**Hand-over after the visit to the machining-centre builder**

They need a hydraulic drawbar release cylinder. It bolts behind the spindle, in line with the drawbar. With the spindle stopped, it pushes the drawbar forward against its disc springs to free the tool, then moves clear. They will take 600 a year.

**What it must do**
- Push with at least 42 kN at 14 MPa, the most their oil unit gives. Allow 1% of the push sideways at the drawbar. Nothing may yield in a 21 MPa proof test.
- Move the drawbar at least 17 mm, but never more than 22 mm.
- Release within 1 s on 6 l/min. Two switched valve outlets are free.
- Stay at least 0.5 mm clear of the turning drawbar. Its end lies 22 to 29 mm in front of the mounting face, depending on the spindle.
- Report both end positions through the machine's own M12 x 1 inductive switches.
- Run 1 million tool changes between seal renewals, which must need only hand tools.

**What it meets**
- Spindle housing: a centring ring of 90 mm, 5 mm high, with a 50 mm opening; eight M8 threads on a 145 mm circle.
- Hoses: G1/4 fittings, hexagons up to 22 mm, both from the same side.
- Oil ISO VG 32 at 0 to 60 °C; coolant mist and fine chips around it.

**Limits**
- Nothing may reach more than 230 mm behind the mounting face at any point of the stroke (switches and hoses not counted).
- At most 15 kg, as one person lifts it into the headstock.
- Works cost under 400 euros.

We are a small cylinder shop. At this volume there is no money for patterns or dies, and one fitter builds and tests every unit.

# The design

## What the drawbar asks for

The drawbar needs 42 kN from 14 MPa, so at least 42,000 / 14 = 3,000 mm² of piston, before seal friction. The worst load is full pressure against a drawbar that has stopped, and the side load is 1% of that. In the proof test at 21 MPa the piston rests on its own stop.

The travel needs a floor and a ceiling, so both ends of the stroke must be metal stops. With 20 mm of stroke and a gap of 0.5 to 1 mm, the drawbar moves 19 to 19.5 mm.

## One piston, oil both ways, a rod out of each end

| Choice | Taken | Alternative | Why it loses |
|---|---|---|---|
| Bore | 70 mm | 63 mm | With an 18 mm tail: 2,863 mm² x 14 = 40.1 kN, too little even without friction |
| Pistons | One | Two smaller ones in line | A second piston (18) and stroke (20) make 206.5 mm into 244.5, before any dividing wall |
| Return | Oil | Spring | Takes its force off the push; if it breaks, the striker stays on a turning drawbar |
| Rear end | Tail rod through the cap | Closed cap | Front bush load rises from 1.2 to 2.2 kN, and nothing outside shows the position |
| Body | Separate barrel | Head and barrel in one | 16.0 kg of 160 mm bar against 12.7 kg of bar and tube, and a blind bore to hone |
| Barrel and neck diameter | 130 mm | 160 mm, as the flange | Adds 4.4 kg, which makes 17.4 kg |
| Switch targets | Two dogs | One dog | Switches 20 mm apart leave 0.4 mm between their nuts, and can't be set separately |

The cost aim decides the separate barrel.

The push area is π/4 x (70² − 18²) = 3,594 mm², which gives 50.3 kN at 14 MPa. I expect about 48 kN after seal friction. The front rod is 32 mm, so the return area is 3,044 mm².

## Holding the covers on

At 21 MPa each cover is pushed off with 3,594 x 21 = 75.5 kN. Twelve M5 screws of class 12.9 take 6.3 kN each. Tightened to 9 Nm they clamp with about 9 kN, so the joint stays shut. Eight screws would take 9.4 kN each, more than they clamp with.

The lower screws go in from the mounting side. Their heads must sit between the housing's 90 mm ring and the M8 holes. On a 120 mm circle, their 10 mm counterbores leave 3 mm to those holes. The 130 mm neck leaves 1 mm beside a 13 mm M8 head, so there is no room for washers.

This makes the barrel wall 30 mm thick. Hoop stress at the bore is only 21 x (65² + 35²) / (65² − 35²) = 38 MPa at proof. The screws set the wall; the pressure does not.

## Getting oil behind a seated piston

The piston stops flat on the covers' spigots. Each spigot therefore has a recess, 52 mm across and 2 mm deep, fed through a small bay from 5 mm drillings. Oil reaches the piston at both ends of the stroke.

One release takes 3,594 x 20 = 72 cm³, or 0.72 s at 6 l/min. Oil speed in the drillings is 100 cm³/s / 19.6 mm² = 5.1 m/s.

## Reaching different drawbars

The striker is an M16 x 1.5 screw in the rod's nose, jammed by a full nut. Retracted, its face stands 20 to 30 mm in front of the mounting face. At the longest setting about 16.6 mm of thread is still engaged.

The nut carries the push into the rod. The striker's neck is 13.8 mm across: 50,300 / 150 = 336 MPa, and the side load brings it to about 355. Quenched and tempered 42CrMo4 yields at 750 MPa or more.

At full stroke the rod's spanner flats lie 3.7 to 15.7 mm outside the mounting face. Rod and nut can both be held there before the cylinder is mounted. Retracted, the flats sit in a pocket of the head and stay out of the wiper.

## Guiding the ram and renewing its seals

The worst side load is 503 N, 89.5 mm in front of the front bush's middle. The bushes are 65 mm apart, so the front one takes 503 x 154.5 / 65 = 1.2 kN. Over 32 x 11 mm that is 3.4 MPa. The rear one takes 503 x 89.5 / 65 = 0.69 kN over 18 x 11 mm, or 3.5 MPa. Both are light for bronze.

Each bush slides in from the oil side and closes the rod seal's groove. A circlip holds it. To change a seal, the fitter takes out circlip and bush with hand tools and uses them again.

## Telling the machine where the ram is

Two steel dogs slide on the tail rod, each held by one radial M5 x 6 set screw, sunk 1 mm in the dog's wall. An M5 x 10 cap screw would stand 8 mm proud and strike a switch if the ram turned. At 3 Nm the set screw presses with about 3 / (0.2 x 0.005) = 3,000 N; with a friction of 0.1 on both sides of the rod, the dog holds 600 N. A dog weighs 55 g. At the pump's 33 mm/s, even a stop within 0.01 ms takes only 0.055 x 0.033 / 0.00001 = 180 N. But the drawbar's disc springs can drive the ram back faster than the pump does; by the same sum, 600 N is reached at about 110 mm/s. The lower dog is set at full stroke, the upper one retracted. A bent bracket on the cap carries the switches in 12.7 mm holes. It can stand on either side of the rod.

## Making 600 a year without patterns

| Piece | Material | Process | What the process asks |
|---|---|---|---|
| Front head, rear cap | C45 | Turned from bar, drilled and tapped, blackened | Shared spigot, gland and port layout; flat port seats |
| Barrel | C45 | Turned from heavy tube, drilled, honed, painted | Lead-ins at both ends; bore masked |
| Rod | 42CrMo4 | Turned, milled, ground, hard-chromed | Centre, thread relief, room for 0.02 mm of chrome |
| Piston | Ductile iron | Turned, drilled and tapped | Holes for a face spanner |
| Bushes | Phosphor bronze | Turned | Plain steps |
| Striker | 42CrMo4 | Turned, hexagon milled, hardened, blackened | Relief under the head |
| Switch dogs | C45 | Turned, cross-tapped, blackened | Wall thicker than the screw |
| Switch bracket | S235, 4 mm | Laser-cut, bent, drilled, blackened | Inside radius equal to the thickness |

Bought in catalogue sizes: screws, washers, lock nut, circlips, O-rings, PTFE rings, polyurethane rod seals and wipers, port plugs and label.

## Order of assembly

1. Fit the front head with rod seal, bush, circlip, wiper and rings. Set the barrel on it and tighten the lower screws.
2. Put the O-ring in the piston, screw piston and rod together and lock them with the set screw. Add seal, wear ring, striker and nut.
3. Lower the ram in from above. The nut, 27.7 mm across corners, passes the 32 mm bush.
4. Fit the rear cap with its seals, then its screws.
5. Add bracket, dogs, label and plugs. Proof-test before the ports are plugged.

## Check against the brief

- **Push of 42 kN:** met; 50.3 kN by area, about 48 after friction, to be confirmed on test.
- **1% side load:** met; at most 3.5 MPa on the bushes and about 355 MPa in the striker's neck.
- **21 MPa proof:** to be tested, on every unit; the screws and barrel hold by calculation.
- **Drawbar travel of 17 to 22 mm:** met; 19 to 19.5 mm.
- **Release in 1 s:** met; 0.72 s.
- **Drawbar end at 22 to 29 mm, 0.5 mm clear:** the reach is met; the striker sets from 20 to 30 mm. Staying clear isn't shown: equal pressure in both ports pushes the ram forward on 3,594 − 3,044 = 550 mm². The buyer must confirm that the front port stays under pressure, and the rear one open to the tank, while the spindle turns.
- **Both ends reported:** to be tested; by calculation each dog holds 600 N against 180 at the stop, if the return is kept to 33 mm/s. Both dogs are set on the machine.
- **230 mm behind the face:** met; 206.5 mm to the tail's end, retracted.
- **15 kg:** met; about 13 kg.
- **Housing and hoses:** met. The lower port sits 13 mm above the flange; a 22 mm hexagon reaches 12.7.
- **1 million changes, oil temperature, mist and chips:** to be tested. That is 40 km of seal travel.
- **Seals by hand tools:** met; the piston's PTFE ring also needs a cone and a sizing sleeve.
- **400 euros:** not costed. Bar and tube stock, shared cover features and catalogue seals serve it, but material, machining, bought parts and the fitter's time have to be priced before release.

Weak spots:
- The ram has no key; only seal drag keeps it from turning. The dogs are round and their set screws sunk, so a turned ram does no harm. The screws' grip on the chromed tail has to be tested.
- The lower hose fitting must go in before the flange bolt beside it, and a 22 mm hexagon must end with a flat towards that bolt.
- There are no bleed screws, so air is bled at the fittings. There is no cushioning either; at 6 l/min the piston meets its stops at about 28 mm/s forward and 33 on the return. The disc springs can make the return faster, so a one-way throttle for the oil leaving the rear port has to be sized before release; none is drawn yet. A fitting slackened under pressure can shoot oil through the skin, so before release the cylinder needs a way to bleed air with its fittings tight. That need is missed. A bleed valve in each cover, with a stub for a hose, could meet it; a type that stands 14 MPa for a million strokes, its seat, its drilling to the recess and a place clear of the flange bolts have to be worked out. The model doesn't have it.

design.py (build123d, millimetres) builds the pieces and their assembly, and ends with product, the parts list, where each made piece names the folder of its shop programs. Its other words: bodies: what moves as one, the first standing still; joins: how the copies of a body hold; joints: a tree, each at 0 in the pose drawn; after: joints that move first; holds_by: the pair that keeps a setting, or hand, or load; flexible: thin and springy; stops: copies that meet at the end of a range; order: each copy with the way it comes from, and how far; show: about six seconds of the product at work; stands: false if it is held, hung or bolted down; mounted: what a wall, door or bench holds; comes_out: pulls right out; part_of: the larger machine; in_place: wound, tied or threaded where it sits; yearly: how many are made in a year; spec: the ratings, loads, sizes and flows of such a product.

FILE: design.py
"""Double-acting hydraulic drawbar release cylinder: bore 70, stroke 20, 14 MPa. Drawn at full stroke."""
from math import pi, radians, tan

from build123d import *


BORE, STROKE, BAR = 70, 20, 140
EDGE = 0.5  # broken edges
LEAD_L, LEAD_R = 2, 0.7  # length of the seals' lead-ins; rise of those in bores
FIT = 0.05  # play of spigots, bushes and piston seat
ROD_PLAY = 0.08  # half of it is taken up by the chrome
POINT = 140  # drill point

# Body
FLANGE_D, FLANGE_H, NECK_R = 160, 20, 0.8
MOUNT_CIRCLE, MOUNT_N, MOUNT_START, MOUNT_D = 145, 8, 30, 9  # ISO 273 holes for M8, in the middle of the ledge
BODY_D, HEAD_H, BARREL_H, CAP_D, CAP_H = 130, 43.5, 58, 135, 22
REGISTER_D, REGISTER_H = 90, 6  # H8 recess, centres the cylinder on the spindle housing
POCKET_D, POCKET_H = 50, 20.5  # keeps the rod's flats out of the wiper
SPIGOT_H = 10
RECESS_D, RECESS_H = 52, 2  # lets oil reach the seated piston, which stops on the rim around it
BAY_D, BAY_R = 8, 27  # joins the oil way to the recess
COVER_RING, BACKUP_W = (66, 2), 1.25  # O-ring and backup ring on each spigot
COVER_GROOVE_D, COVER_GROOVE_W = 67, 4
COVER_GROOVE_Z = LEAD_L + 2  # a land in the plain bore bears the backup ring and centres the cover

# ISO 4762 M5 screws
M5, M5_PITCH, M5_CORE, M5_CLEAR = 5, 0.8, 4.2, 5.5
SCREW_HEAD_D, SCREW_HEAD_H, SOCKET_AF, SOCKET_H = 8.5, 5, 4, 2.75
SCREW_CIRCLE, SCREW_N, SCREW_START = 120, 12, 15
CAP_SCREW_L, HEAD_SCREW_L, SHORT_SCREW_L = 30, 40, 10
COUNTERBORE_D, COUNTERBORE_H = 10, 12  # under the flange
BARREL_TAP, BARREL_DRILL = 12, 15  # depths, with the tap's lead
CAP_TAP, CAP_DRILL = 7.2, 8.5  # flat-bottomed, 3 above the oil way
WASHER_D, WASHER_H = 12, 1

# Ports: ISO 228 G1/4 with a flat seat
PORT_D, PORT_PITCH, PORT_CORE = 13.16, 1.337, 11.8
PORT_TAP, PORT_DRILL = 16, 19  # 12.5 of full thread, and the tap's lead
PORT_SEAT_D, PORT_SEAT_H = 20, 0.8  # the standard's seat, a little wider than the plug's rim
CAP_PORT_Z = CAP_H / 2
HEAD_PORT_Z = FLANGE_H + 13  # a fitting of 22 across flats clears the flange
OIL_D, OIL_R, OIL_OFFSET = 5, 28, 3  # drillings; the radial one is set off to clear the bracket's holes
PLUG_D, PLUG_RIM = 18, 1.5
PLUG_L, PLUG_WALL = 9, 0.8
PLUG_GRIP = 0.1

# Glands, from the outside inward: wiper, rod seal, bush, circlip
MOUTH_STEP, MOUTH_H = 3, 1
SEAL_STEP, LAND_GAP = 4, 0.15  # from the rod to groove floors and lands
WIPER_W, SEAL_Z, SEAL_H = 4, 7.5, 5
LIP = 0.3  # preload of a lip
BUSH_Z, BUSH_L = 13, 12  # the bush closes the seal's groove, and slides out for a new seal
BUSH_D = {18: 30, 32: 45}  # by the rod's diameter
# DIN 472 by the bore: groove diameter, thickness, width, lug
CIRCLIP = {30: (31.4, 1.2, 3, 4.8), 45: (47.5, 1.75, 4.3, 6.2)}
CLIP_PLAY, CLIP_GAP, CLIP_HOLE = 0.1, 50, 2  # along the axis; degrees between the lugs' holes
CLIP_Z = BUSH_Z + BUSH_L + CLIP_PLAY

# Piston: screwed on against the rod's shoulder, and locked by a set screw under the wear ring
PISTON_D, PISTON_H = 69.5, BARREL_H - 2 * SPIGOT_H - STROKE
HUB_D, HUB_H = 26, 4
PIN_CIRCLE, PIN_D, PIN_H = 50, 6.2, 6  # holes for a face spanner
PISTON_GROOVE_D, PISTON_GROOVE_W, PISTON_GROOVE_Z = 59, 4.2, 4  # ISO 7425-1
ENERGISER, GLIDE_BORE = (58, 3.5), 64.8  # O-ring under the PTFE ring
WEAR_GROOVE_D, WEAR_W, WEAR_Z, WEAR_PLAY = 67, 5.6, 10.5, 0.15
SET_SCREW_L, SET_AF, SET_TAP, SET_CLEAR, SET_Z = 8, 2.5, 10, 5.2, WEAR_Z + WEAR_W / 2
SIDE_PLAY = 0.1  # of the PTFE rings
WEAR_SPLIT, BACKUP_SPLIT = 1.5, 0.1  # scarf cuts, drawn square
INNER_RING, INNER_GROOVE_D, INNER_GROOVE_W, INNER_GROOVE_Z = (21.5, 2), 25.2, 2.7, 2.5

# Rod and striker; both threads are ISO fine, pitch 1.5
TAIL_D, TAIL_OUT, TAIL_CHAMFER, TAIL_BLEND, CENTRE_D = 18, 63, 1, 2, 5
ROD_D, SEAT_D, SEAT_L = 32, 22, 8.5
NOSE_D, NOSE_L, NOSE_AF = 30, 12, 27  # spanner flats, wholly outside the flange at full stroke
FINE, RELIEF_W, RELIEF_STEP, RELIEF_R = 1.5, 2.5, 1.1, 1
ROD_THREAD, ROD_THREAD_L = 20, PISTON_H + HUB_H - SEAT_L - RELIEF_W
STRIKER_THREAD, STRIKER_L = 16, 52
LOCK_NUT_AF, LOCK_NUT_H = 24, 14.8  # a full nut, since it carries the push
STRIKER_AF = 19  # the lock nut's spanner clears this hexagon
STRIKER_HEAD_D, STRIKER_HEAD_H, STRIKER_FACE_D, STRIKER_BEVEL = 21, 7, 18, 1
NOSE_TAP, NOSE_DRILL = 32, 36
STRIKER_OUT = 20  # beyond the mounting face when retracted, at its shortest setting
STRIKER_ADJUST = 10  # leaves more than one diameter of thread in the rod

# Switch dogs, back to back, and their bracket
DOG_D, DOG_H, DOG_TIP_D, DOG_CONE, DOG_EDGE = 32, 14, 24, 3, 0.3
DOG_OUT, DOG_ANGLE = 37, 195  # their joint above the cap; the way their screws face
DOG_SCREW_Z = (DOG_H - DOG_CONE) / 2
DOG_SCREW_L = 6  # sunk in the dog's wall, so that it can't strike a switch
BRACKET_W, BRACKET_H, BRACKET_T, BEND_R, FOOT_L = 34, 70, 4, 4, 21
BRACKET_ANGLE, BRACKET_R = 115, 41  # where its back stands on the cap
FOOT_HOLE_X, FOOT_PITCH = 15, 22
SWITCH_D = 12.7  # for M12 x 1 inductive switches
SWITCH_ZS = (16.5, 62)
LABEL_W, LABEL_H, LABEL_T, LABEL_Z = 64, 35, 0.15, 54.5

# Heights in the product
FACE_Z = STRIKER_OUT + STROKE  # the mounting face
TOP_Z = FACE_Z + HEAD_H + BARREL_H + CAP_H
PISTON_Z = FACE_Z + HEAD_H + SPIGOT_H
DOG_Z = TOP_Z + DOG_OUT
NOSE_Z = STRIKER_HEAD_H + RELIEF_W + LOCK_NUT_H
ROD_L, SHOULDER = TOP_Z + TAIL_OUT - NOSE_Z, PISTON_Z - NOSE_Z
THREAD_Z = SHOULDER + SEAT_L + RELIEF_W

UP = (Align.CENTER, Align.CENTER, Align.MIN)
CUT = Mode.SUBTRACT
SCREW_PLACES = PolarLocations(SCREW_CIRCLE / 2, SCREW_N, SCREW_START).locations
MOUNT_PLACES = PolarLocations(MOUNT_CIRCLE / 2, MOUNT_N, MOUNT_START).locations
FOOT_PLACES = [Pos(-FOOT_HOLE_X, side * FOOT_PITCH / 2) for side in (-1, 1)]
PIN_PLACES = [Location((side * PIN_CIRCLE / 2, 0, PISTON_H), (180, 0, 0)) for side in (-1, 1)]
SET_PLACE = Location((0, 0, SET_Z), (90, 0, 0))
# The cap is built face down; it takes the bracket on either side of the rod.
CAP_TAP_PLACES = [Rot(Z=turn - BRACKET_ANGLE) * Pos(BRACKET_R, 0) * p for turn in (0, 180) for p in FOOT_PLACES]


def disc(d, z, h, mode=Mode.ADD):
    with Locations((0, 0, z)):
        Cylinder(d / 2, h, align=UP, mode=mode)


def turned(outline, mode=Mode.ADD):
    """Revolves an outline of (radius, z) about the axis."""
    with BuildSketch(Plane.XZ) as section:
        Polygon(*outline, align=None)
    revolve(section.sketch, Axis.Z, mode=mode)


def ring(bore, d, z, h, mode=Mode.ADD):
    turned([(bore / 2, z), (d / 2, z), (d / 2, z + h), (bore / 2, z + h)], mode)


def rims(piece, *places):
    """The round edges at each (diameter, z)."""
    return [e for e in piece.edges().filter_by(GeomType.CIRCLE) for d, z in places
            if abs(2 * e.radius - d) < 0.001 and abs(e.arc_center.Z - z) < 0.001]


def point_h(d, angle=POINT):
    return d / 2 / tan(radians(angle / 2))


def blind_hole(d, depth, thread=None, thread_depth=0):
    """What a drill, and a tap after it, take out along +z."""
    with BuildPart() as hole:
        turned([(0, 0), (d / 2, 0), (d / 2, depth), (0, depth + point_h(d))])
        if thread:
            disc(thread, 0, thread_depth)
    return hole.part


def port_seat(d, z):
    """The middle of a port's seat on a cover of diameter d; z points inward."""
    return Location((0, PORT_SEAT_H - d / 2, z), (-90, 0, 0))


def cover_features(cover, d, h, rod, gland_z, port_z):
    """What head and cap share: spigot, gland, screw circle, port and oil drillings."""
    top, spigot = h + SPIGOT_H, BORE - FIT
    disc(spigot, h, SPIGOT_H)
    chamfer(rims(cover, (d, h), (spigot, top)), EDGE)
    ring(COVER_GROOVE_D, BORE, h + COVER_GROOVE_Z, COVER_GROOVE_W, CUT)
    disc(RECESS_D, top - RECESS_H, RECESS_H, CUT)
    disc(rod + 2 * LAND_GAP, 0, top, CUT)
    disc(rod + 2 * MOUTH_STEP, gland_z, MOUTH_H, CUT)
    disc(rod + 2 * SEAL_STEP, gland_z + MOUTH_H, WIPER_W, CUT)
    housing, seat, ledge = rod / 2 + SEAL_STEP, BUSH_D[rod], gland_z + BUSH_Z + LEAD_L
    turned([(0, gland_z + SEAL_Z), (housing, gland_z + SEAL_Z), (housing, ledge - LEAD_L), (housing + LEAD_R, ledge), (0, ledge)], CUT)
    disc(seat, ledge, top, CUT)
    chamfer(rims(cover, (seat, top - RECESS_H)), EDGE)
    clip_d, clip_t = CIRCLIP[seat][:2]
    disc(clip_d, gland_z + CLIP_Z, clip_t + CLIP_PLAY, CUT)
    with Locations(SCREW_PLACES):
        disc(M5_CLEAR, 0, h, CUT)
    with Locations(port_seat(d, port_z)):
        disc(PORT_SEAT_D, -2 * PORT_SEAT_H, 2 * PORT_SEAT_H, CUT)
        disc(PORT_CORE, 0, PORT_DRILL, CUT)
        disc(PORT_D, 0, PORT_TAP, CUT)
    with Locations(port_seat(d, port_z + OIL_OFFSET)):
        add(blind_hole(OIL_D, d / 2 - PORT_SEAT_H - OIL_R + OIL_D / 2), mode=CUT)
    with Locations((0, -BAY_R)):
        disc(BAY_D, top - RECESS_H, RECESS_H, CUT)
    with Locations(Location((0, -OIL_R, top), (180, 0, 0))):
        add(blind_hole(OIL_D, top - port_z - OIL_OFFSET + EDGE), mode=CUT)


def make_front_head():
    with BuildPart() as head:
        disc(FLANGE_D, 0, FLANGE_H)
        disc(BODY_D, 0, HEAD_H)
        fillet(rims(head, (BODY_D, FLANGE_H)), NECK_R)
        disc(REGISTER_D, 0, REGISTER_H, CUT)
        disc(POCKET_D, 0, POCKET_H, CUT)
        with Locations(MOUNT_PLACES):
            disc(MOUNT_D, 0, FLANGE_H, CUT)
        with Locations(SCREW_PLACES):
            disc(COUNTERBORE_D, 0, COUNTERBORE_H, CUT)
        chamfer(rims(head, (FLANGE_D, 0), (FLANGE_D, FLANGE_H), (REGISTER_D, 0), (MOUNT_D, FLANGE_H)), EDGE)
        cover_features(head, BODY_D, HEAD_H, ROD_D, POCKET_H, HEAD_PORT_Z)
    return head.part


def make_rear_cap():
    with BuildPart() as cap:
        disc(CAP_D, 0, CAP_H)
        chamfer(rims(cap, (CAP_D, 0)), EDGE)
        cover_features(cap, CAP_D, CAP_H, TAIL_D, 0, CAP_PORT_Z)
        with Locations(CAP_TAP_PLACES):
            disc(M5_CORE, 0, CAP_DRILL, CUT)
            disc(M5, 0, CAP_TAP, CUT)
    return cap.part


def make_barrel():
    with BuildPart() as barrel:
        half = BARREL_H / 2
        turned([(BORE / 2 + LEAD_R, 0), (BODY_D / 2, 0), (BODY_D / 2, half), (BORE / 2, half), (BORE / 2, LEAD_L)])
        chamfer(rims(barrel, (BODY_D, 0)), EDGE)
        with Locations(SCREW_PLACES):
            add(blind_hole(M5_CORE, BARREL_DRILL, M5, BARREL_TAP), mode=CUT)
        mirror(about=Plane.XY.offset(half))
    return barrel.part


def make_rod():
    with BuildPart() as rod:
        front, seat, tail = ROD_D - ROD_PLAY, SEAT_D - FIT, TAIL_D - ROD_PLAY
        seat_end, thread_end = SHOULDER + SEAT_L, THREAD_Z + ROD_THREAD_L
        turned([(0, 0), (NOSE_D / 2, 0), (NOSE_D / 2, NOSE_L), (front / 2, NOSE_L + LEAD_L), (front / 2, SHOULDER),
                (seat / 2, SHOULDER), (seat / 2, seat_end - LEAD_L), (ROD_THREAD / 2, seat_end),
                (ROD_THREAD / 2, thread_end - TAIL_CHAMFER), (tail / 2, thread_end), (tail / 2, ROD_L - LEAD_L),
                (tail / 2 - TAIL_CHAMFER, ROD_L), (0, ROD_L)])
        ring(ROD_THREAD - 2 * RELIEF_STEP, ROD_D, seat_end, RELIEF_W, CUT)
        chamfer(rims(rod, (NOSE_D, 0), (front, SHOULDER)), EDGE)
        fillet(rims(rod, (tail, ROD_L - LEAD_L)), TAIL_BLEND)
        turned([(0, ROD_L - point_h(CENTRE_D, 60)), (CENTRE_D / 2, ROD_L), (0, ROD_L)], CUT)
        add(blind_hole(STRIKER_THREAD - FINE, NOSE_DRILL, STRIKER_THREAD, NOSE_TAP), mode=CUT)
        with PolarLocations(NOSE_AF / 2, 2):
            Box(NOSE_D, NOSE_D, NOSE_L, align=(Align.MIN, Align.CENTER, Align.MIN), mode=CUT)
    return rod.part


def make_piston():
    with BuildPart() as piston:
        disc(PISTON_D, 0, PISTON_H)
        disc(HUB_D, PISTON_H, HUB_H)
        Hole(ROD_THREAD / 2)
        disc(SEAT_D, 0, SEAT_L + EDGE, CUT)
        chamfer(rims(piston, (PISTON_D, 0), (PISTON_D, PISTON_H), (SEAT_D, 0), (HUB_D, PISTON_H + HUB_H)), EDGE)
        ring(PISTON_GROOVE_D, BORE, PISTON_GROOVE_Z, PISTON_GROOVE_W, CUT)
        ring(WEAR_GROOVE_D, BORE, WEAR_Z, WEAR_W, CUT)
        disc(INNER_GROOVE_D, INNER_GROOVE_Z, INNER_GROOVE_W, CUT)
        with Locations(PIN_PLACES):
            add(blind_hole(PIN_D, PIN_H), mode=CUT)
        with Locations(SET_PLACE):
            disc(M5, 0, BORE, CUT)
            disc(SET_CLEAR, ROD_THREAD / 2 + SET_TAP, BORE, CUT)
    return piston.part


def guide_bush(rod):
    """Its pilot fills the lead-in of the seal's housing."""
    with BuildPart() as bush:
        d = BUSH_D[rod] - FIT
        ring(rod, rod + 2 * (SEAL_STEP - LAND_GAP), 0, LEAD_L)
        ring(rod, d, LEAD_L, BUSH_L - LEAD_L)
        chamfer(rims(bush, (rod, 0), (rod, BUSH_L), (d, LEAD_L)), EDGE)
    return bush.part


def make_front_bush():
    return guide_bush(ROD_D)


def make_rear_bush():
    return guide_bush(TAIL_D)


def make_striker():
    with BuildPart() as striker:
        turned([(0, 0), (STRIKER_FACE_D / 2, 0), (STRIKER_HEAD_D / 2, STRIKER_BEVEL),
                (STRIKER_HEAD_D / 2, STRIKER_HEAD_H), (0, STRIKER_HEAD_H)])
        with BuildSketch():
            RegularPolygon(STRIKER_AF / 2, 6, major_radius=False)
        extrude(amount=STRIKER_HEAD_H, mode=Mode.INTERSECT)
        disc(STRIKER_THREAD, 0, STRIKER_L)
        chamfer(rims(striker, (STRIKER_THREAD, STRIKER_L)), RELIEF_STEP)
        root = STRIKER_THREAD - 2 * RELIEF_STEP
        ring(root, STRIKER_AF, STRIKER_HEAD_H, RELIEF_W, CUT)
        fillet(rims(striker, (root, STRIKER_HEAD_H), (root, STRIKER_HEAD_H + RELIEF_W)), RELIEF_R)
    return striker.part


def make_dog():
    with BuildPart() as dog:
        turned([(TAIL_D / 2, 0), (DOG_D / 2, 0), (DOG_D / 2, DOG_H - DOG_CONE), (DOG_TIP_D / 2, DOG_H), (TAIL_D / 2, DOG_H)])
        chamfer(rims(dog, (DOG_D, 0), (TAIL_D, 0), (TAIL_D, DOG_H)), DOG_EDGE)
        with Locations(Location((0, 0, DOG_SCREW_Z), (0, 90, 0))):
            disc(M5, 0, DOG_D, CUT)
    return dog.part


def make_bracket():
    with BuildPart() as bracket:
        with BuildSketch(Plane.XZ) as side:
            Rectangle(FOOT_L, BRACKET_T, align=(Align.MAX, Align.MIN))
            Rectangle(BRACKET_T, BRACKET_H, align=(Align.MAX, Align.MIN))
            fillet(side.vertices().sort_by_distance((-BRACKET_T, BRACKET_T))[0], BEND_R)
            fillet(side.vertices().sort_by_distance((0, 0))[0], BEND_R + BRACKET_T)
        extrude(amount=BRACKET_W / 2, both=True)
        with Locations(FOOT_PLACES):
            Hole(M5_CLEAR / 2)
        with Locations([Location((0, 0, z), (0, 90, 0)) for z in SWITCH_ZS]):
            Hole(SWITCH_D / 2)
    return bracket.part


# Bought parts
def make_screw(length):
    with BuildPart() as screw:
        disc(SCREW_HEAD_D, 0, SCREW_HEAD_H)
        disc(M5, -length, length)
        chamfer(rims(screw, (SCREW_HEAD_D, SCREW_HEAD_H), (M5, -length)), EDGE)
        with BuildSketch(Plane.XY.offset(SCREW_HEAD_H)):
            RegularPolygon(SOCKET_AF / 2, 6, major_radius=False)
        extrude(amount=-SOCKET_H, mode=CUT)
    return screw.part


def make_set_screw(length):
    with BuildPart() as screw:
        disc(M5, -length, length)
        chamfer(rims(screw, (M5, -length)), EDGE)
        with BuildSketch():
            RegularPolygon(SET_AF / 2, 6, major_radius=False)
        extrude(amount=-SOCKET_H, mode=CUT)
    return screw.part


def make_circlip(rod):
    d, thickness, width, lug = CIRCLIP[BUSH_D[rod]]
    with BuildPart() as clip:
        with BuildSketch(Plane.XZ.rotated((0, 0, CLIP_GAP))):
            with Locations((d / 2 - width, 0)):
                Rectangle(width, thickness, align=Align.MIN)
        revolve(axis=Axis.Z, revolution_arc=360 - CLIP_GAP)
        with PolarLocations((d - lug - EDGE) / 2, 2, 0, CLIP_GAP, endpoint=True):
            disc(lug - EDGE, 0, thickness)
            Hole(CLIP_HOLE / 2)
    return clip.part


def make_nut(d, flats, h):
    with BuildPart() as nut:
        with BuildSketch():
            RegularPolygon(flats / 2, 6, major_radius=False)
        extrude(amount=h)
        corner = flats / 2 + h / 2 / tan(radians(30))
        turned([(d / 2, 0), (flats / 2 - EDGE, 0), (corner, h / 2), (flats / 2 - EDGE, h), (d / 2, h)], Mode.INTERSECT)
    return nut.part


def make_flat_ring(bore, d, h, split=0):
    with BuildPart() as flat:
        ring(bore, d, 0, h)
        if split:
            Box(d, split, h, align=(Align.MIN, Align.CENTER, Align.MIN), mode=CUT)
    return flat.part


def make_o_ring(bore, cord):
    with BuildPart() as o_ring:
        Torus((bore + cord) / 2, cord / 2)
    return o_ring.part


def make_rod_seal(rod):
    """A U-cup, open toward +z, its lips drawn free."""
    with BuildPart() as seal:
        a, b, wall, heel = rod / 2, rod / 2 + SEAL_STEP, SEAL_STEP / 3, SEAL_H / 2
        turned([(a, 0), (b, 0), (b, heel), (b + LIP, SEAL_H), (b + LIP - wall, SEAL_H), (b - wall, heel),
                (a + wall, heel), (a - LIP + wall, SEAL_H), (a - LIP, SEAL_H), (a, heel)])
    return seal.part


def make_wiper(rod):
    """Its lip points to -z, into the gland's mouth."""
    with BuildPart() as wiper:
        a, b, tip = rod / 2, rod / 2 + SEAL_STEP, -MOUTH_H
        turned([(a - LIP, tip), (a + EDGE, tip), (a + MOUTH_STEP - EDGE, 0), (b, 0), (b, WIPER_W),
                (a + LAND_GAP, WIPER_W), (a + LAND_GAP, WIPER_W / 4)])
    return wiper.part


def make_plug():
    """A hollow push-in plug; its rim lies on z = 0."""
    with BuildPart() as plug:
        disc(PLUG_D, -PLUG_RIM, PLUG_RIM)
        disc(PORT_D + PLUG_GRIP, 0, PLUG_L)
        hollow = PORT_D - 2 * PLUG_WALL
        disc(hollow, -PLUG_RIM, PLUG_RIM + PLUG_L - PLUG_WALL, CUT)
        fillet(rims(plug, (hollow, -PLUG_RIM)), PLUG_RIM)
        fillet(rims(plug, (PLUG_D, -PLUG_RIM), (PORT_D + PLUG_GRIP, PLUG_L)), PLUG_WALL)
    return plug.part


def make_label():
    with BuildPart() as label:
        arc = 360 * LABEL_W / (pi * BODY_D)
        with BuildSketch(Plane.XZ.rotated((0, 0, -90 - arc / 2))):
            with Locations((BODY_D / 2, 0)):
                Rectangle(LABEL_T, LABEL_H, align=Align.MIN)
        revolve(axis=Axis.Z, revolution_arc=arc)
    return label.part


HEAD_AT, CAP_AT = Pos(Z=FACE_Z), Location((0, 0, TOP_Z), (0, 180, 0))
SPIGOTS = [HEAD_AT * Pos(Z=HEAD_H), CAP_AT * Pos(Z=CAP_H)]
PORTS = [HEAD_AT * port_seat(BODY_D, HEAD_PORT_Z), CAP_AT * port_seat(CAP_D, CAP_PORT_Z)]
BRACKET_AT = Rot(Z=BRACKET_ANGLE) * Pos(BRACKET_R, 0, TOP_Z)
DOGS = [Pos(Z=DOG_Z) * Rot(Z=DOG_ANGLE) * Rot(X=flip) for flip in (180, 0)]
DOG_SCREWS = [at * Location(((TAIL_D - ROD_PLAY) / 2 + DOG_SCREW_L, 0, DOG_SCREW_Z), (0, 90, 0)) for at in DOGS]

if __name__ == "__main__":
    cap_screw, head_screw, short_screw = (make_screw(n) for n in (CAP_SCREW_L, HEAD_SCREW_L, SHORT_SCREW_L))
    cover_ring, backup_ring = make_o_ring(*COVER_RING), make_flat_ring(COVER_GROOVE_D, BORE, BACKUP_W, BACKUP_SPLIT)
    wear_ring = make_flat_ring(WEAR_GROOVE_D, BORE - WEAR_PLAY, WEAR_W - 2 * SIDE_PLAY, WEAR_SPLIT)
    glide_ring = make_flat_ring(GLIDE_BORE, BORE, PISTON_GROOVE_W - 2 * SIDE_PLAY)
    washer, dog, plug = make_flat_ring(M5_CLEAR, WASHER_D, WASHER_H), make_dog(), make_plug()
    dog_screw = make_set_screw(DOG_SCREW_L)
    assembly = Compound(children=[
        HEAD_AT * make_front_head(),  # Front head-1
        HEAD_AT * Pos(Z=HEAD_H) * make_barrel(),  # Barrel-1
        CAP_AT * make_rear_cap(),  # Rear cap-1
        *[Pos(Z=TOP_Z) * at * cap_screw for at in SCREW_PLACES],  # Cap screw
        *[HEAD_AT * Pos(Z=COUNTERBORE_H) * at * Rot(X=180) * head_screw for at in SCREW_PLACES],  # Head screw
        *[at * Pos(Z=COVER_GROOVE_Z) * backup_ring for at in SPIGOTS],  # Backup ring
        *[at * Pos(Z=COVER_GROOVE_Z + (BACKUP_W + COVER_GROOVE_W) / 2) * cover_ring for at in SPIGOTS],  # Cover O-ring
        HEAD_AT * Pos(Z=POCKET_H + CLIP_Z) * make_circlip(ROD_D),  # Front circlip-1
        HEAD_AT * Pos(Z=POCKET_H + BUSH_Z) * make_front_bush(),  # Front bush-1
        HEAD_AT * Pos(Z=POCKET_H + SEAL_Z) * make_rod_seal(ROD_D),  # Front rod seal-1
        HEAD_AT * Pos(Z=POCKET_H + MOUTH_H) * make_wiper(ROD_D),  # Front wiper-1
        CAP_AT * Pos(Z=CLIP_Z) * make_circlip(TAIL_D),  # Rear circlip-1
        CAP_AT * Pos(Z=BUSH_Z) * make_rear_bush(),  # Rear bush-1
        CAP_AT * Pos(Z=SEAL_Z) * make_rod_seal(TAIL_D),  # Rear rod seal-1
        CAP_AT * Pos(Z=MOUTH_H) * make_wiper(TAIL_D),  # Rear wiper-1
        Pos(Z=NOSE_Z) * make_rod(),  # Rod-1
        Pos(Z=PISTON_Z) * make_piston(),  # Piston-1
        Pos(Z=PISTON_Z) * SET_PLACE * Pos(Z=ROD_THREAD / 2 + SET_SCREW_L) * make_set_screw(SET_SCREW_L),  # Piston set screw-1
        Pos(Z=PISTON_Z + INNER_GROOVE_Z + INNER_GROOVE_W / 2) * make_o_ring(*INNER_RING),  # Piston O-ring-1
        Pos(Z=PISTON_Z + PISTON_GROOVE_Z + PISTON_GROOVE_W / 2) * make_o_ring(*ENERGISER),  # Energiser O-ring-1
        Pos(Z=PISTON_Z + PISTON_GROOVE_Z + SIDE_PLAY) * glide_ring,  # Piston seal-1
        Pos(Z=PISTON_Z + WEAR_Z + SIDE_PLAY) * wear_ring,  # Wear ring-1
        Location() * make_striker(),  # Striker-1
        Pos(Z=NOSE_Z - LOCK_NUT_H) * make_nut(STRIKER_THREAD, LOCK_NUT_AF, LOCK_NUT_H),  # Lock nut-1
        *[at * dog for at in DOGS],  # Switch dog
        *[at * dog_screw for at in DOG_SCREWS],  # Dog screw
        BRACKET_AT * make_bracket(),  # Switch bracket-1
        *[BRACKET_AT * at * Pos(Z=BRACKET_T) * washer for at in FOOT_PLACES],  # Washer
        *[BRACKET_AT * at * Pos(Z=BRACKET_T + WASHER_H) * short_screw for at in FOOT_PLACES],  # Bracket screw
        *[at * plug for at in PORTS],  # Shipping plug
        HEAD_AT * Pos(Z=LABEL_Z) * make_label(),  # Label-1
    ])

ABOVE, BELOW, FRONT = [0, 0, 1], [0, 0, -1], [0, -1, 0]
DOG_WAY = list(DOG_SCREWS[0].z_axis.direction)
LOWER_SET = SWITCH_ZS[0] - (DOG_OUT - DOG_SCREW_Z)
DOG_DOWN, DOG_UP = DOG_H - DOG_OUT, TAIL_OUT - DOG_OUT
ADJUST_TURN, BACK_OFF = 360 * STRIKER_ADJUST / FINE, 360 * RELIEF_W / FINE
PUSH = round(BAR / 10 * pi / 4 * (BORE**2 - TAIL_D**2))


def put(way, travel, *names):
    return {"put": list(names), "from": way, "travel": travel}


def copies(name, n):
    return [f"{name}-{k + 1}" for k in range(n)]


def fine_thread(male, d, z0, z1):
    return {"male": male, "d": d, "pitch": FINE, "from": [0, 0, z0], "to": [0, 0, z1]}


product = {
    "name": "Hydraulic drawbar release cylinder",
    "yearly": 600,
    "pieces": {
        "Front head": {"folder": "front_head", "material": "steel C45", "finish": "blackened steel"},
        "Barrel": {"folder": "barrel", "material": "steel C45", "finish": "#1090e0 paint", "inside": "steel"},
        "Rear cap": {"folder": "rear_cap", "material": "steel C45", "finish": "blackened steel"},
        "Rod": {"folder": "rod", "material": "alloy steel 42CrMo4", "finish": "chrome",
                "threads": [fine_thread(True, ROD_THREAD, THREAD_Z, THREAD_Z + ROD_THREAD_L),
                            fine_thread(False, STRIKER_THREAD, 0, NOSE_TAP)]},
        "Piston": {"folder": "piston", "material": "ductile iron", "finish": "cast iron",
                   "threads": [fine_thread(False, ROD_THREAD, SEAT_L + EDGE, PISTON_H + HUB_H)]},
        "Front bush": {"folder": "front_bush", "material": "phosphor bronze", "finish": "bronze"},
        "Rear bush": {"folder": "rear_bush", "material": "phosphor bronze", "finish": "bronze"},
        "Striker": {"folder": "striker", "material": "alloy steel 42CrMo4", "finish": "blackened steel",
                    "threads": [fine_thread(True, STRIKER_THREAD, STRIKER_HEAD_H + RELIEF_W, STRIKER_L)]},
        "Switch dog": {"folder": "dog", "material": "steel C45", "finish": "blackened steel"},
        "Switch bracket": {"folder": "bracket", "material": "mild steel S235", "finish": "blackened steel"},
        "Cap screw": {"bought": f"ISO4762 M5x{CAP_SCREW_L} class 12.9", "finish": "blackened steel"},  # 9 Nm
        "Head screw": {"bought": f"ISO4762 M5x{HEAD_SCREW_L} class 12.9", "finish": "blackened steel"},  # 9 Nm
        "Dog screw": {"bought": f"ISO4026 M5x{DOG_SCREW_L}", "finish": "blackened steel"},  # 3 Nm
        "Bracket screw": {"bought": f"ISO4762 M5x{SHORT_SCREW_L}", "finish": "zinc steel"},
        "Washer": {"bought": "plain washer 5.5 x 12 x 1", "material": "steel", "finish": "zinc steel"},
        "Piston set screw": {"bought": f"ISO4026 M5x{SET_SCREW_L} with brass tip", "finish": "blackened steel"},
        "Lock nut": {"bought": "ISO4032 M16x1.5 class 10"},  # 120 Nm
        "Front circlip": {"bought": "internal circlip DIN 472 45 x 1.75", "material": "spring steel", "finish": "blackened steel", "flexible": True},
        "Rear circlip": {"bought": "internal circlip DIN 472 30 x 1.2", "material": "spring steel", "finish": "blackened steel", "flexible": True},
        "Cover O-ring": {"bought": "ORING %gx%g" % COVER_RING, "material": "rubber NBR"},
        "Piston O-ring": {"bought": "ORING %gx%g" % INNER_RING, "material": "rubber NBR"},
        "Energiser O-ring": {"bought": "ORING %gx%g" % ENERGISER, "material": "rubber NBR"},
        "Piston seal": {"bought": "PTFE piston seal ring ISO 7425-1 70 x 59 x 4.2", "material": "PTFE", "finish": "brown plastic"},
        "Wear ring": {"bought": "split PTFE wear ring 70 x 67 x 5.6", "material": "PTFE", "finish": "brown plastic", "flexible": True},
        "Backup ring": {"bought": "split PTFE backup ring 67 x 70 x 1.25", "material": "PTFE", "finish": "white plastic", "flexible": True},
        "Front rod seal": {"bought": "polyurethane U-cup rod seal 32 x 40 x 5", "material": "rubber PU", "finish": "blue rubber"},
        "Rear rod seal": {"bought": "polyurethane U-cup rod seal 18 x 26 x 5", "material": "rubber PU", "finish": "blue rubber"},
        "Front wiper": {"bought": "polyurethane rod wiper 32 x 40 x 4/5", "material": "rubber PU", "finish": "black rubber"},
        "Rear wiper": {"bought": "polyurethane rod wiper 18 x 26 x 4/5", "material": "rubber PU", "finish": "black rubber"},
        "Shipping plug": {"bought": "polyethylene shipping plug G1/4", "material": "LDPE", "finish": "#c8142d plastic"},
        "Label": {"bought": "self-adhesive polyester rating label 64 x 35", "material": "PET", "finish": "light grey plastic"},
    },
    "bodies": {
        "body": ["Front head-1"],
        "ram": ["Rod-1", "Piston-1", "Piston set screw-1", "Piston O-ring-1", "Energiser O-ring-1", "Piston seal-1", "Wear ring-1"],
        "striker": ["Striker-1"], "lock nut": ["Lock nut-1"],
        "lower dog": ["Switch dog-1"], "lower screw": ["Dog screw-1"],
        "upper dog": ["Switch dog-2"], "upper screw": ["Dog screw-2"],
    },
    "joins": [["Shipping plug-1", "Front head-1", "press"], ["Shipping plug-2", "Rear cap-1", "press"],
              ["Label-1", "Barrel-1", "glue"]],
    "joints": [
        # The ram has no key, and the drag of its seals keeps it from turning; the dogs' screws are sunk, so that they pass the switches if it does.
        {"name": "stroke", "type": "turn-slide", "on": "body", "moves": "ram", "at": [0, 0, PISTON_Z], "axis": BELOW,
         "range": [-STROKE, 0], "holds_by": ["Front rod seal-1", "Rod-1"]},  # without oil pressure, the lips hold it
        # The striker is set within STRIKER_ADJUST, at full stroke, before mounting; the rest of the range takes it out.
        {"name": "gap", "type": "screw", "on": "ram", "moves": "striker", "at": [0, 0, NOSE_Z], "axis": BELOW, "pitch": FINE,
         "range": [0, 360 * STRIKER_L / FINE], "after": {"lock": 60}, "comes_out": True,
         "holds_by": ["Lock nut-1", "Rod-1"]},
        {"name": "lock", "type": "screw", "on": "striker", "moves": "lock nut", "at": [0, 0, NOSE_Z], "axis": BELOW,
         "pitch": FINE, "range": [-ADJUST_TURN, BACK_OFF], "after": {"gap": ADJUST_TURN}},
        *[{"name": f"{which} clamp", "type": "screw", "on": f"{which} dog", "moves": f"{which} screw", "at": list(at.position),
           "axis": DOG_WAY, "pitch": M5_PITCH, "range": [0, 360 * (DOG_D - TAIL_D) / M5_PITCH], "comes_out": True}
          for which, at in zip(("lower", "upper"), DOG_SCREWS)],
        {"name": "lower setting", "type": "slide", "on": "ram", "moves": "lower dog", "at": [0, 0, DOG_Z], "axis": ABOVE,
         "range": [DOG_DOWN, DOG_UP], "after": {"lower clamp": 180, "upper setting": DOG_UP},
         "holds_by": ["Dog screw-1", "Rod-1"]},
        {"name": "upper setting", "type": "slide", "on": "ram", "moves": "upper dog", "at": [0, 0, DOG_Z], "axis": ABOVE,
         "range": [DOG_DOWN, DOG_UP], "after": {"upper clamp": 180, "lower setting": DOG_DOWN}, "comes_out": True,
         "holds_by": ["Dog screw-2", "Rod-1"]},
    ],
    "stops": [{"joint": "stroke.slide", "at": -STROKE, "between": ["Piston-1", "Rear cap-1"]},
              {"joint": "stroke.slide", "at": 0, "between": ["Piston-1", "Front head-1"]},
              {"joint": "lock", "at": -ADJUST_TURN, "between": ["Lock nut-1", "Rod-1"]},
              {"joint": "lock", "at": BACK_OFF, "between": ["Lock nut-1", "Striker-1"]},
              {"joint": "lower setting", "at": DOG_UP, "between": ["Switch dog-1", "Switch dog-2"]},
              {"joint": "lower setting", "at": DOG_DOWN, "between": ["Switch dog-1", "Rear cap-1"]},
              {"joint": "upper setting", "at": DOG_DOWN, "between": ["Switch dog-2", "Switch dog-1"]}],
    "order": [
        {"put": ["Front head-1"]},
        put(ABOVE, 30, "Front rod seal-1"), put(ABOVE, 25, "Front bush-1"), put(ABOVE, 15, "Front circlip-1"),
        put(BELOW, 35, "Front wiper-1"), put(ABOVE, 15, "Backup ring-1"), put(ABOVE, 15, "Cover O-ring-1"),
        put(ABOVE, 20, "Barrel-1"), put(BELOW, 55, *copies("Head screw", SCREW_N)),
        {"group": "ram", "steps": [
            {"put": ["Piston-1"]}, put(BELOW, 10, "Piston O-ring-1"), put(BELOW, 140, "Rod-1"),  # 50 Nm
            put(FRONT, 30, "Piston set screw-1"), put(BELOW, 85, "Energiser O-ring-1"),
            {"put": ["Piston seal-1"], "in_place": "opened"},  # a closed ring, stretched over a cone and resized
            put(ABOVE, 130, "Wear ring-1"),
            {"group": "striker", "steps": [{"put": ["Striker-1"]}, put(ABOVE, 45, "Lock nut-1")]}, put(BELOW, 35, "@striker")]},
        put(ABOVE, 150, "@ram"),
        {"group": "cap", "steps": [
            {"put": ["Rear cap-1"]}, put(BELOW, 30, "Rear rod seal-1"), put(BELOW, 25, "Rear bush-1"), put(BELOW, 15, "Rear circlip-1"),
            put(ABOVE, 20, "Rear wiper-1"), put(BELOW, 15, "Backup ring-2"), put(BELOW, 15, "Cover O-ring-2")]},
        put(ABOVE, 100, "@cap"), put(ABOVE, 35, *copies("Cap screw", SCREW_N)),
        put(ABOVE, 70, "Switch bracket-1"), put(ABOVE, 70, *copies("Washer", 2)), put(ABOVE, 80, *copies("Bracket screw", 2)),
        put(ABOVE, 50, "Switch dog-1"), put(ABOVE, 40, "Switch dog-2"), put(DOG_WAY, 15, *copies("Dog screw", 2)),
        put(FRONT, 20, "Label-1"), put(FRONT, 30, *copies("Shipping plug", 2)),
    ],
    "show": [{"move": {"lower clamp": 180}, "seconds": 0.5}, {"move": {"lower setting": LOWER_SET}, "seconds": 1},
             {"move": {"lower clamp": 0}, "seconds": 0.5},
             *[{"move": {"stroke.slide": at}, "seconds": 1} for at in (-STROKE, 0, -STROKE, 0)]],
    "stands": False, "mounted": ["Front head-1"], "part_of": "machining centre spindle",
    "spec": {
        "size": [FLANGE_D, FLANGE_D, TOP_Z + BRACKET_H], "grams": 13000,
        "mates": [["Front head-1", "G1/4 port"], ["Rear cap-1", "G1/4 port"], ["Front head-1", f"PCD {MOUNT_CIRCLE}"],
                  ["Switch bracket-1", "sensor bracket M12"]],
        "work": [{"drive": "stroke.slide", "by": "fluid", "out": "stroke.slide", "travel": STROKE, "rated": PUSH,
                  "newtons": 48000}],  # after seal friction
        "loads": [{"in": "Barrel-1", "bar": BAR}, {"on": "Striker-1", "newtons": PUSH, "way": ABOVE, "at": [0, 0, 0]}],
        "flows": [{"of": "hydraulic oil", "bar": BAR, "bore": 4, "open": {"stroke.slide": at},
                   "in": list((port * Pos(Z=PORT_TAP)).position), "out": [0, (ROD_D + RECESS_D) / 4, z]}
                  for port, at, z in ((PORTS[0], 0, PISTON_Z - RECESS_H / 2),
                                      (PORTS[1], -STROKE, PISTON_Z + STROKE + PISTON_H + RECESS_H / 2))],
    },
}
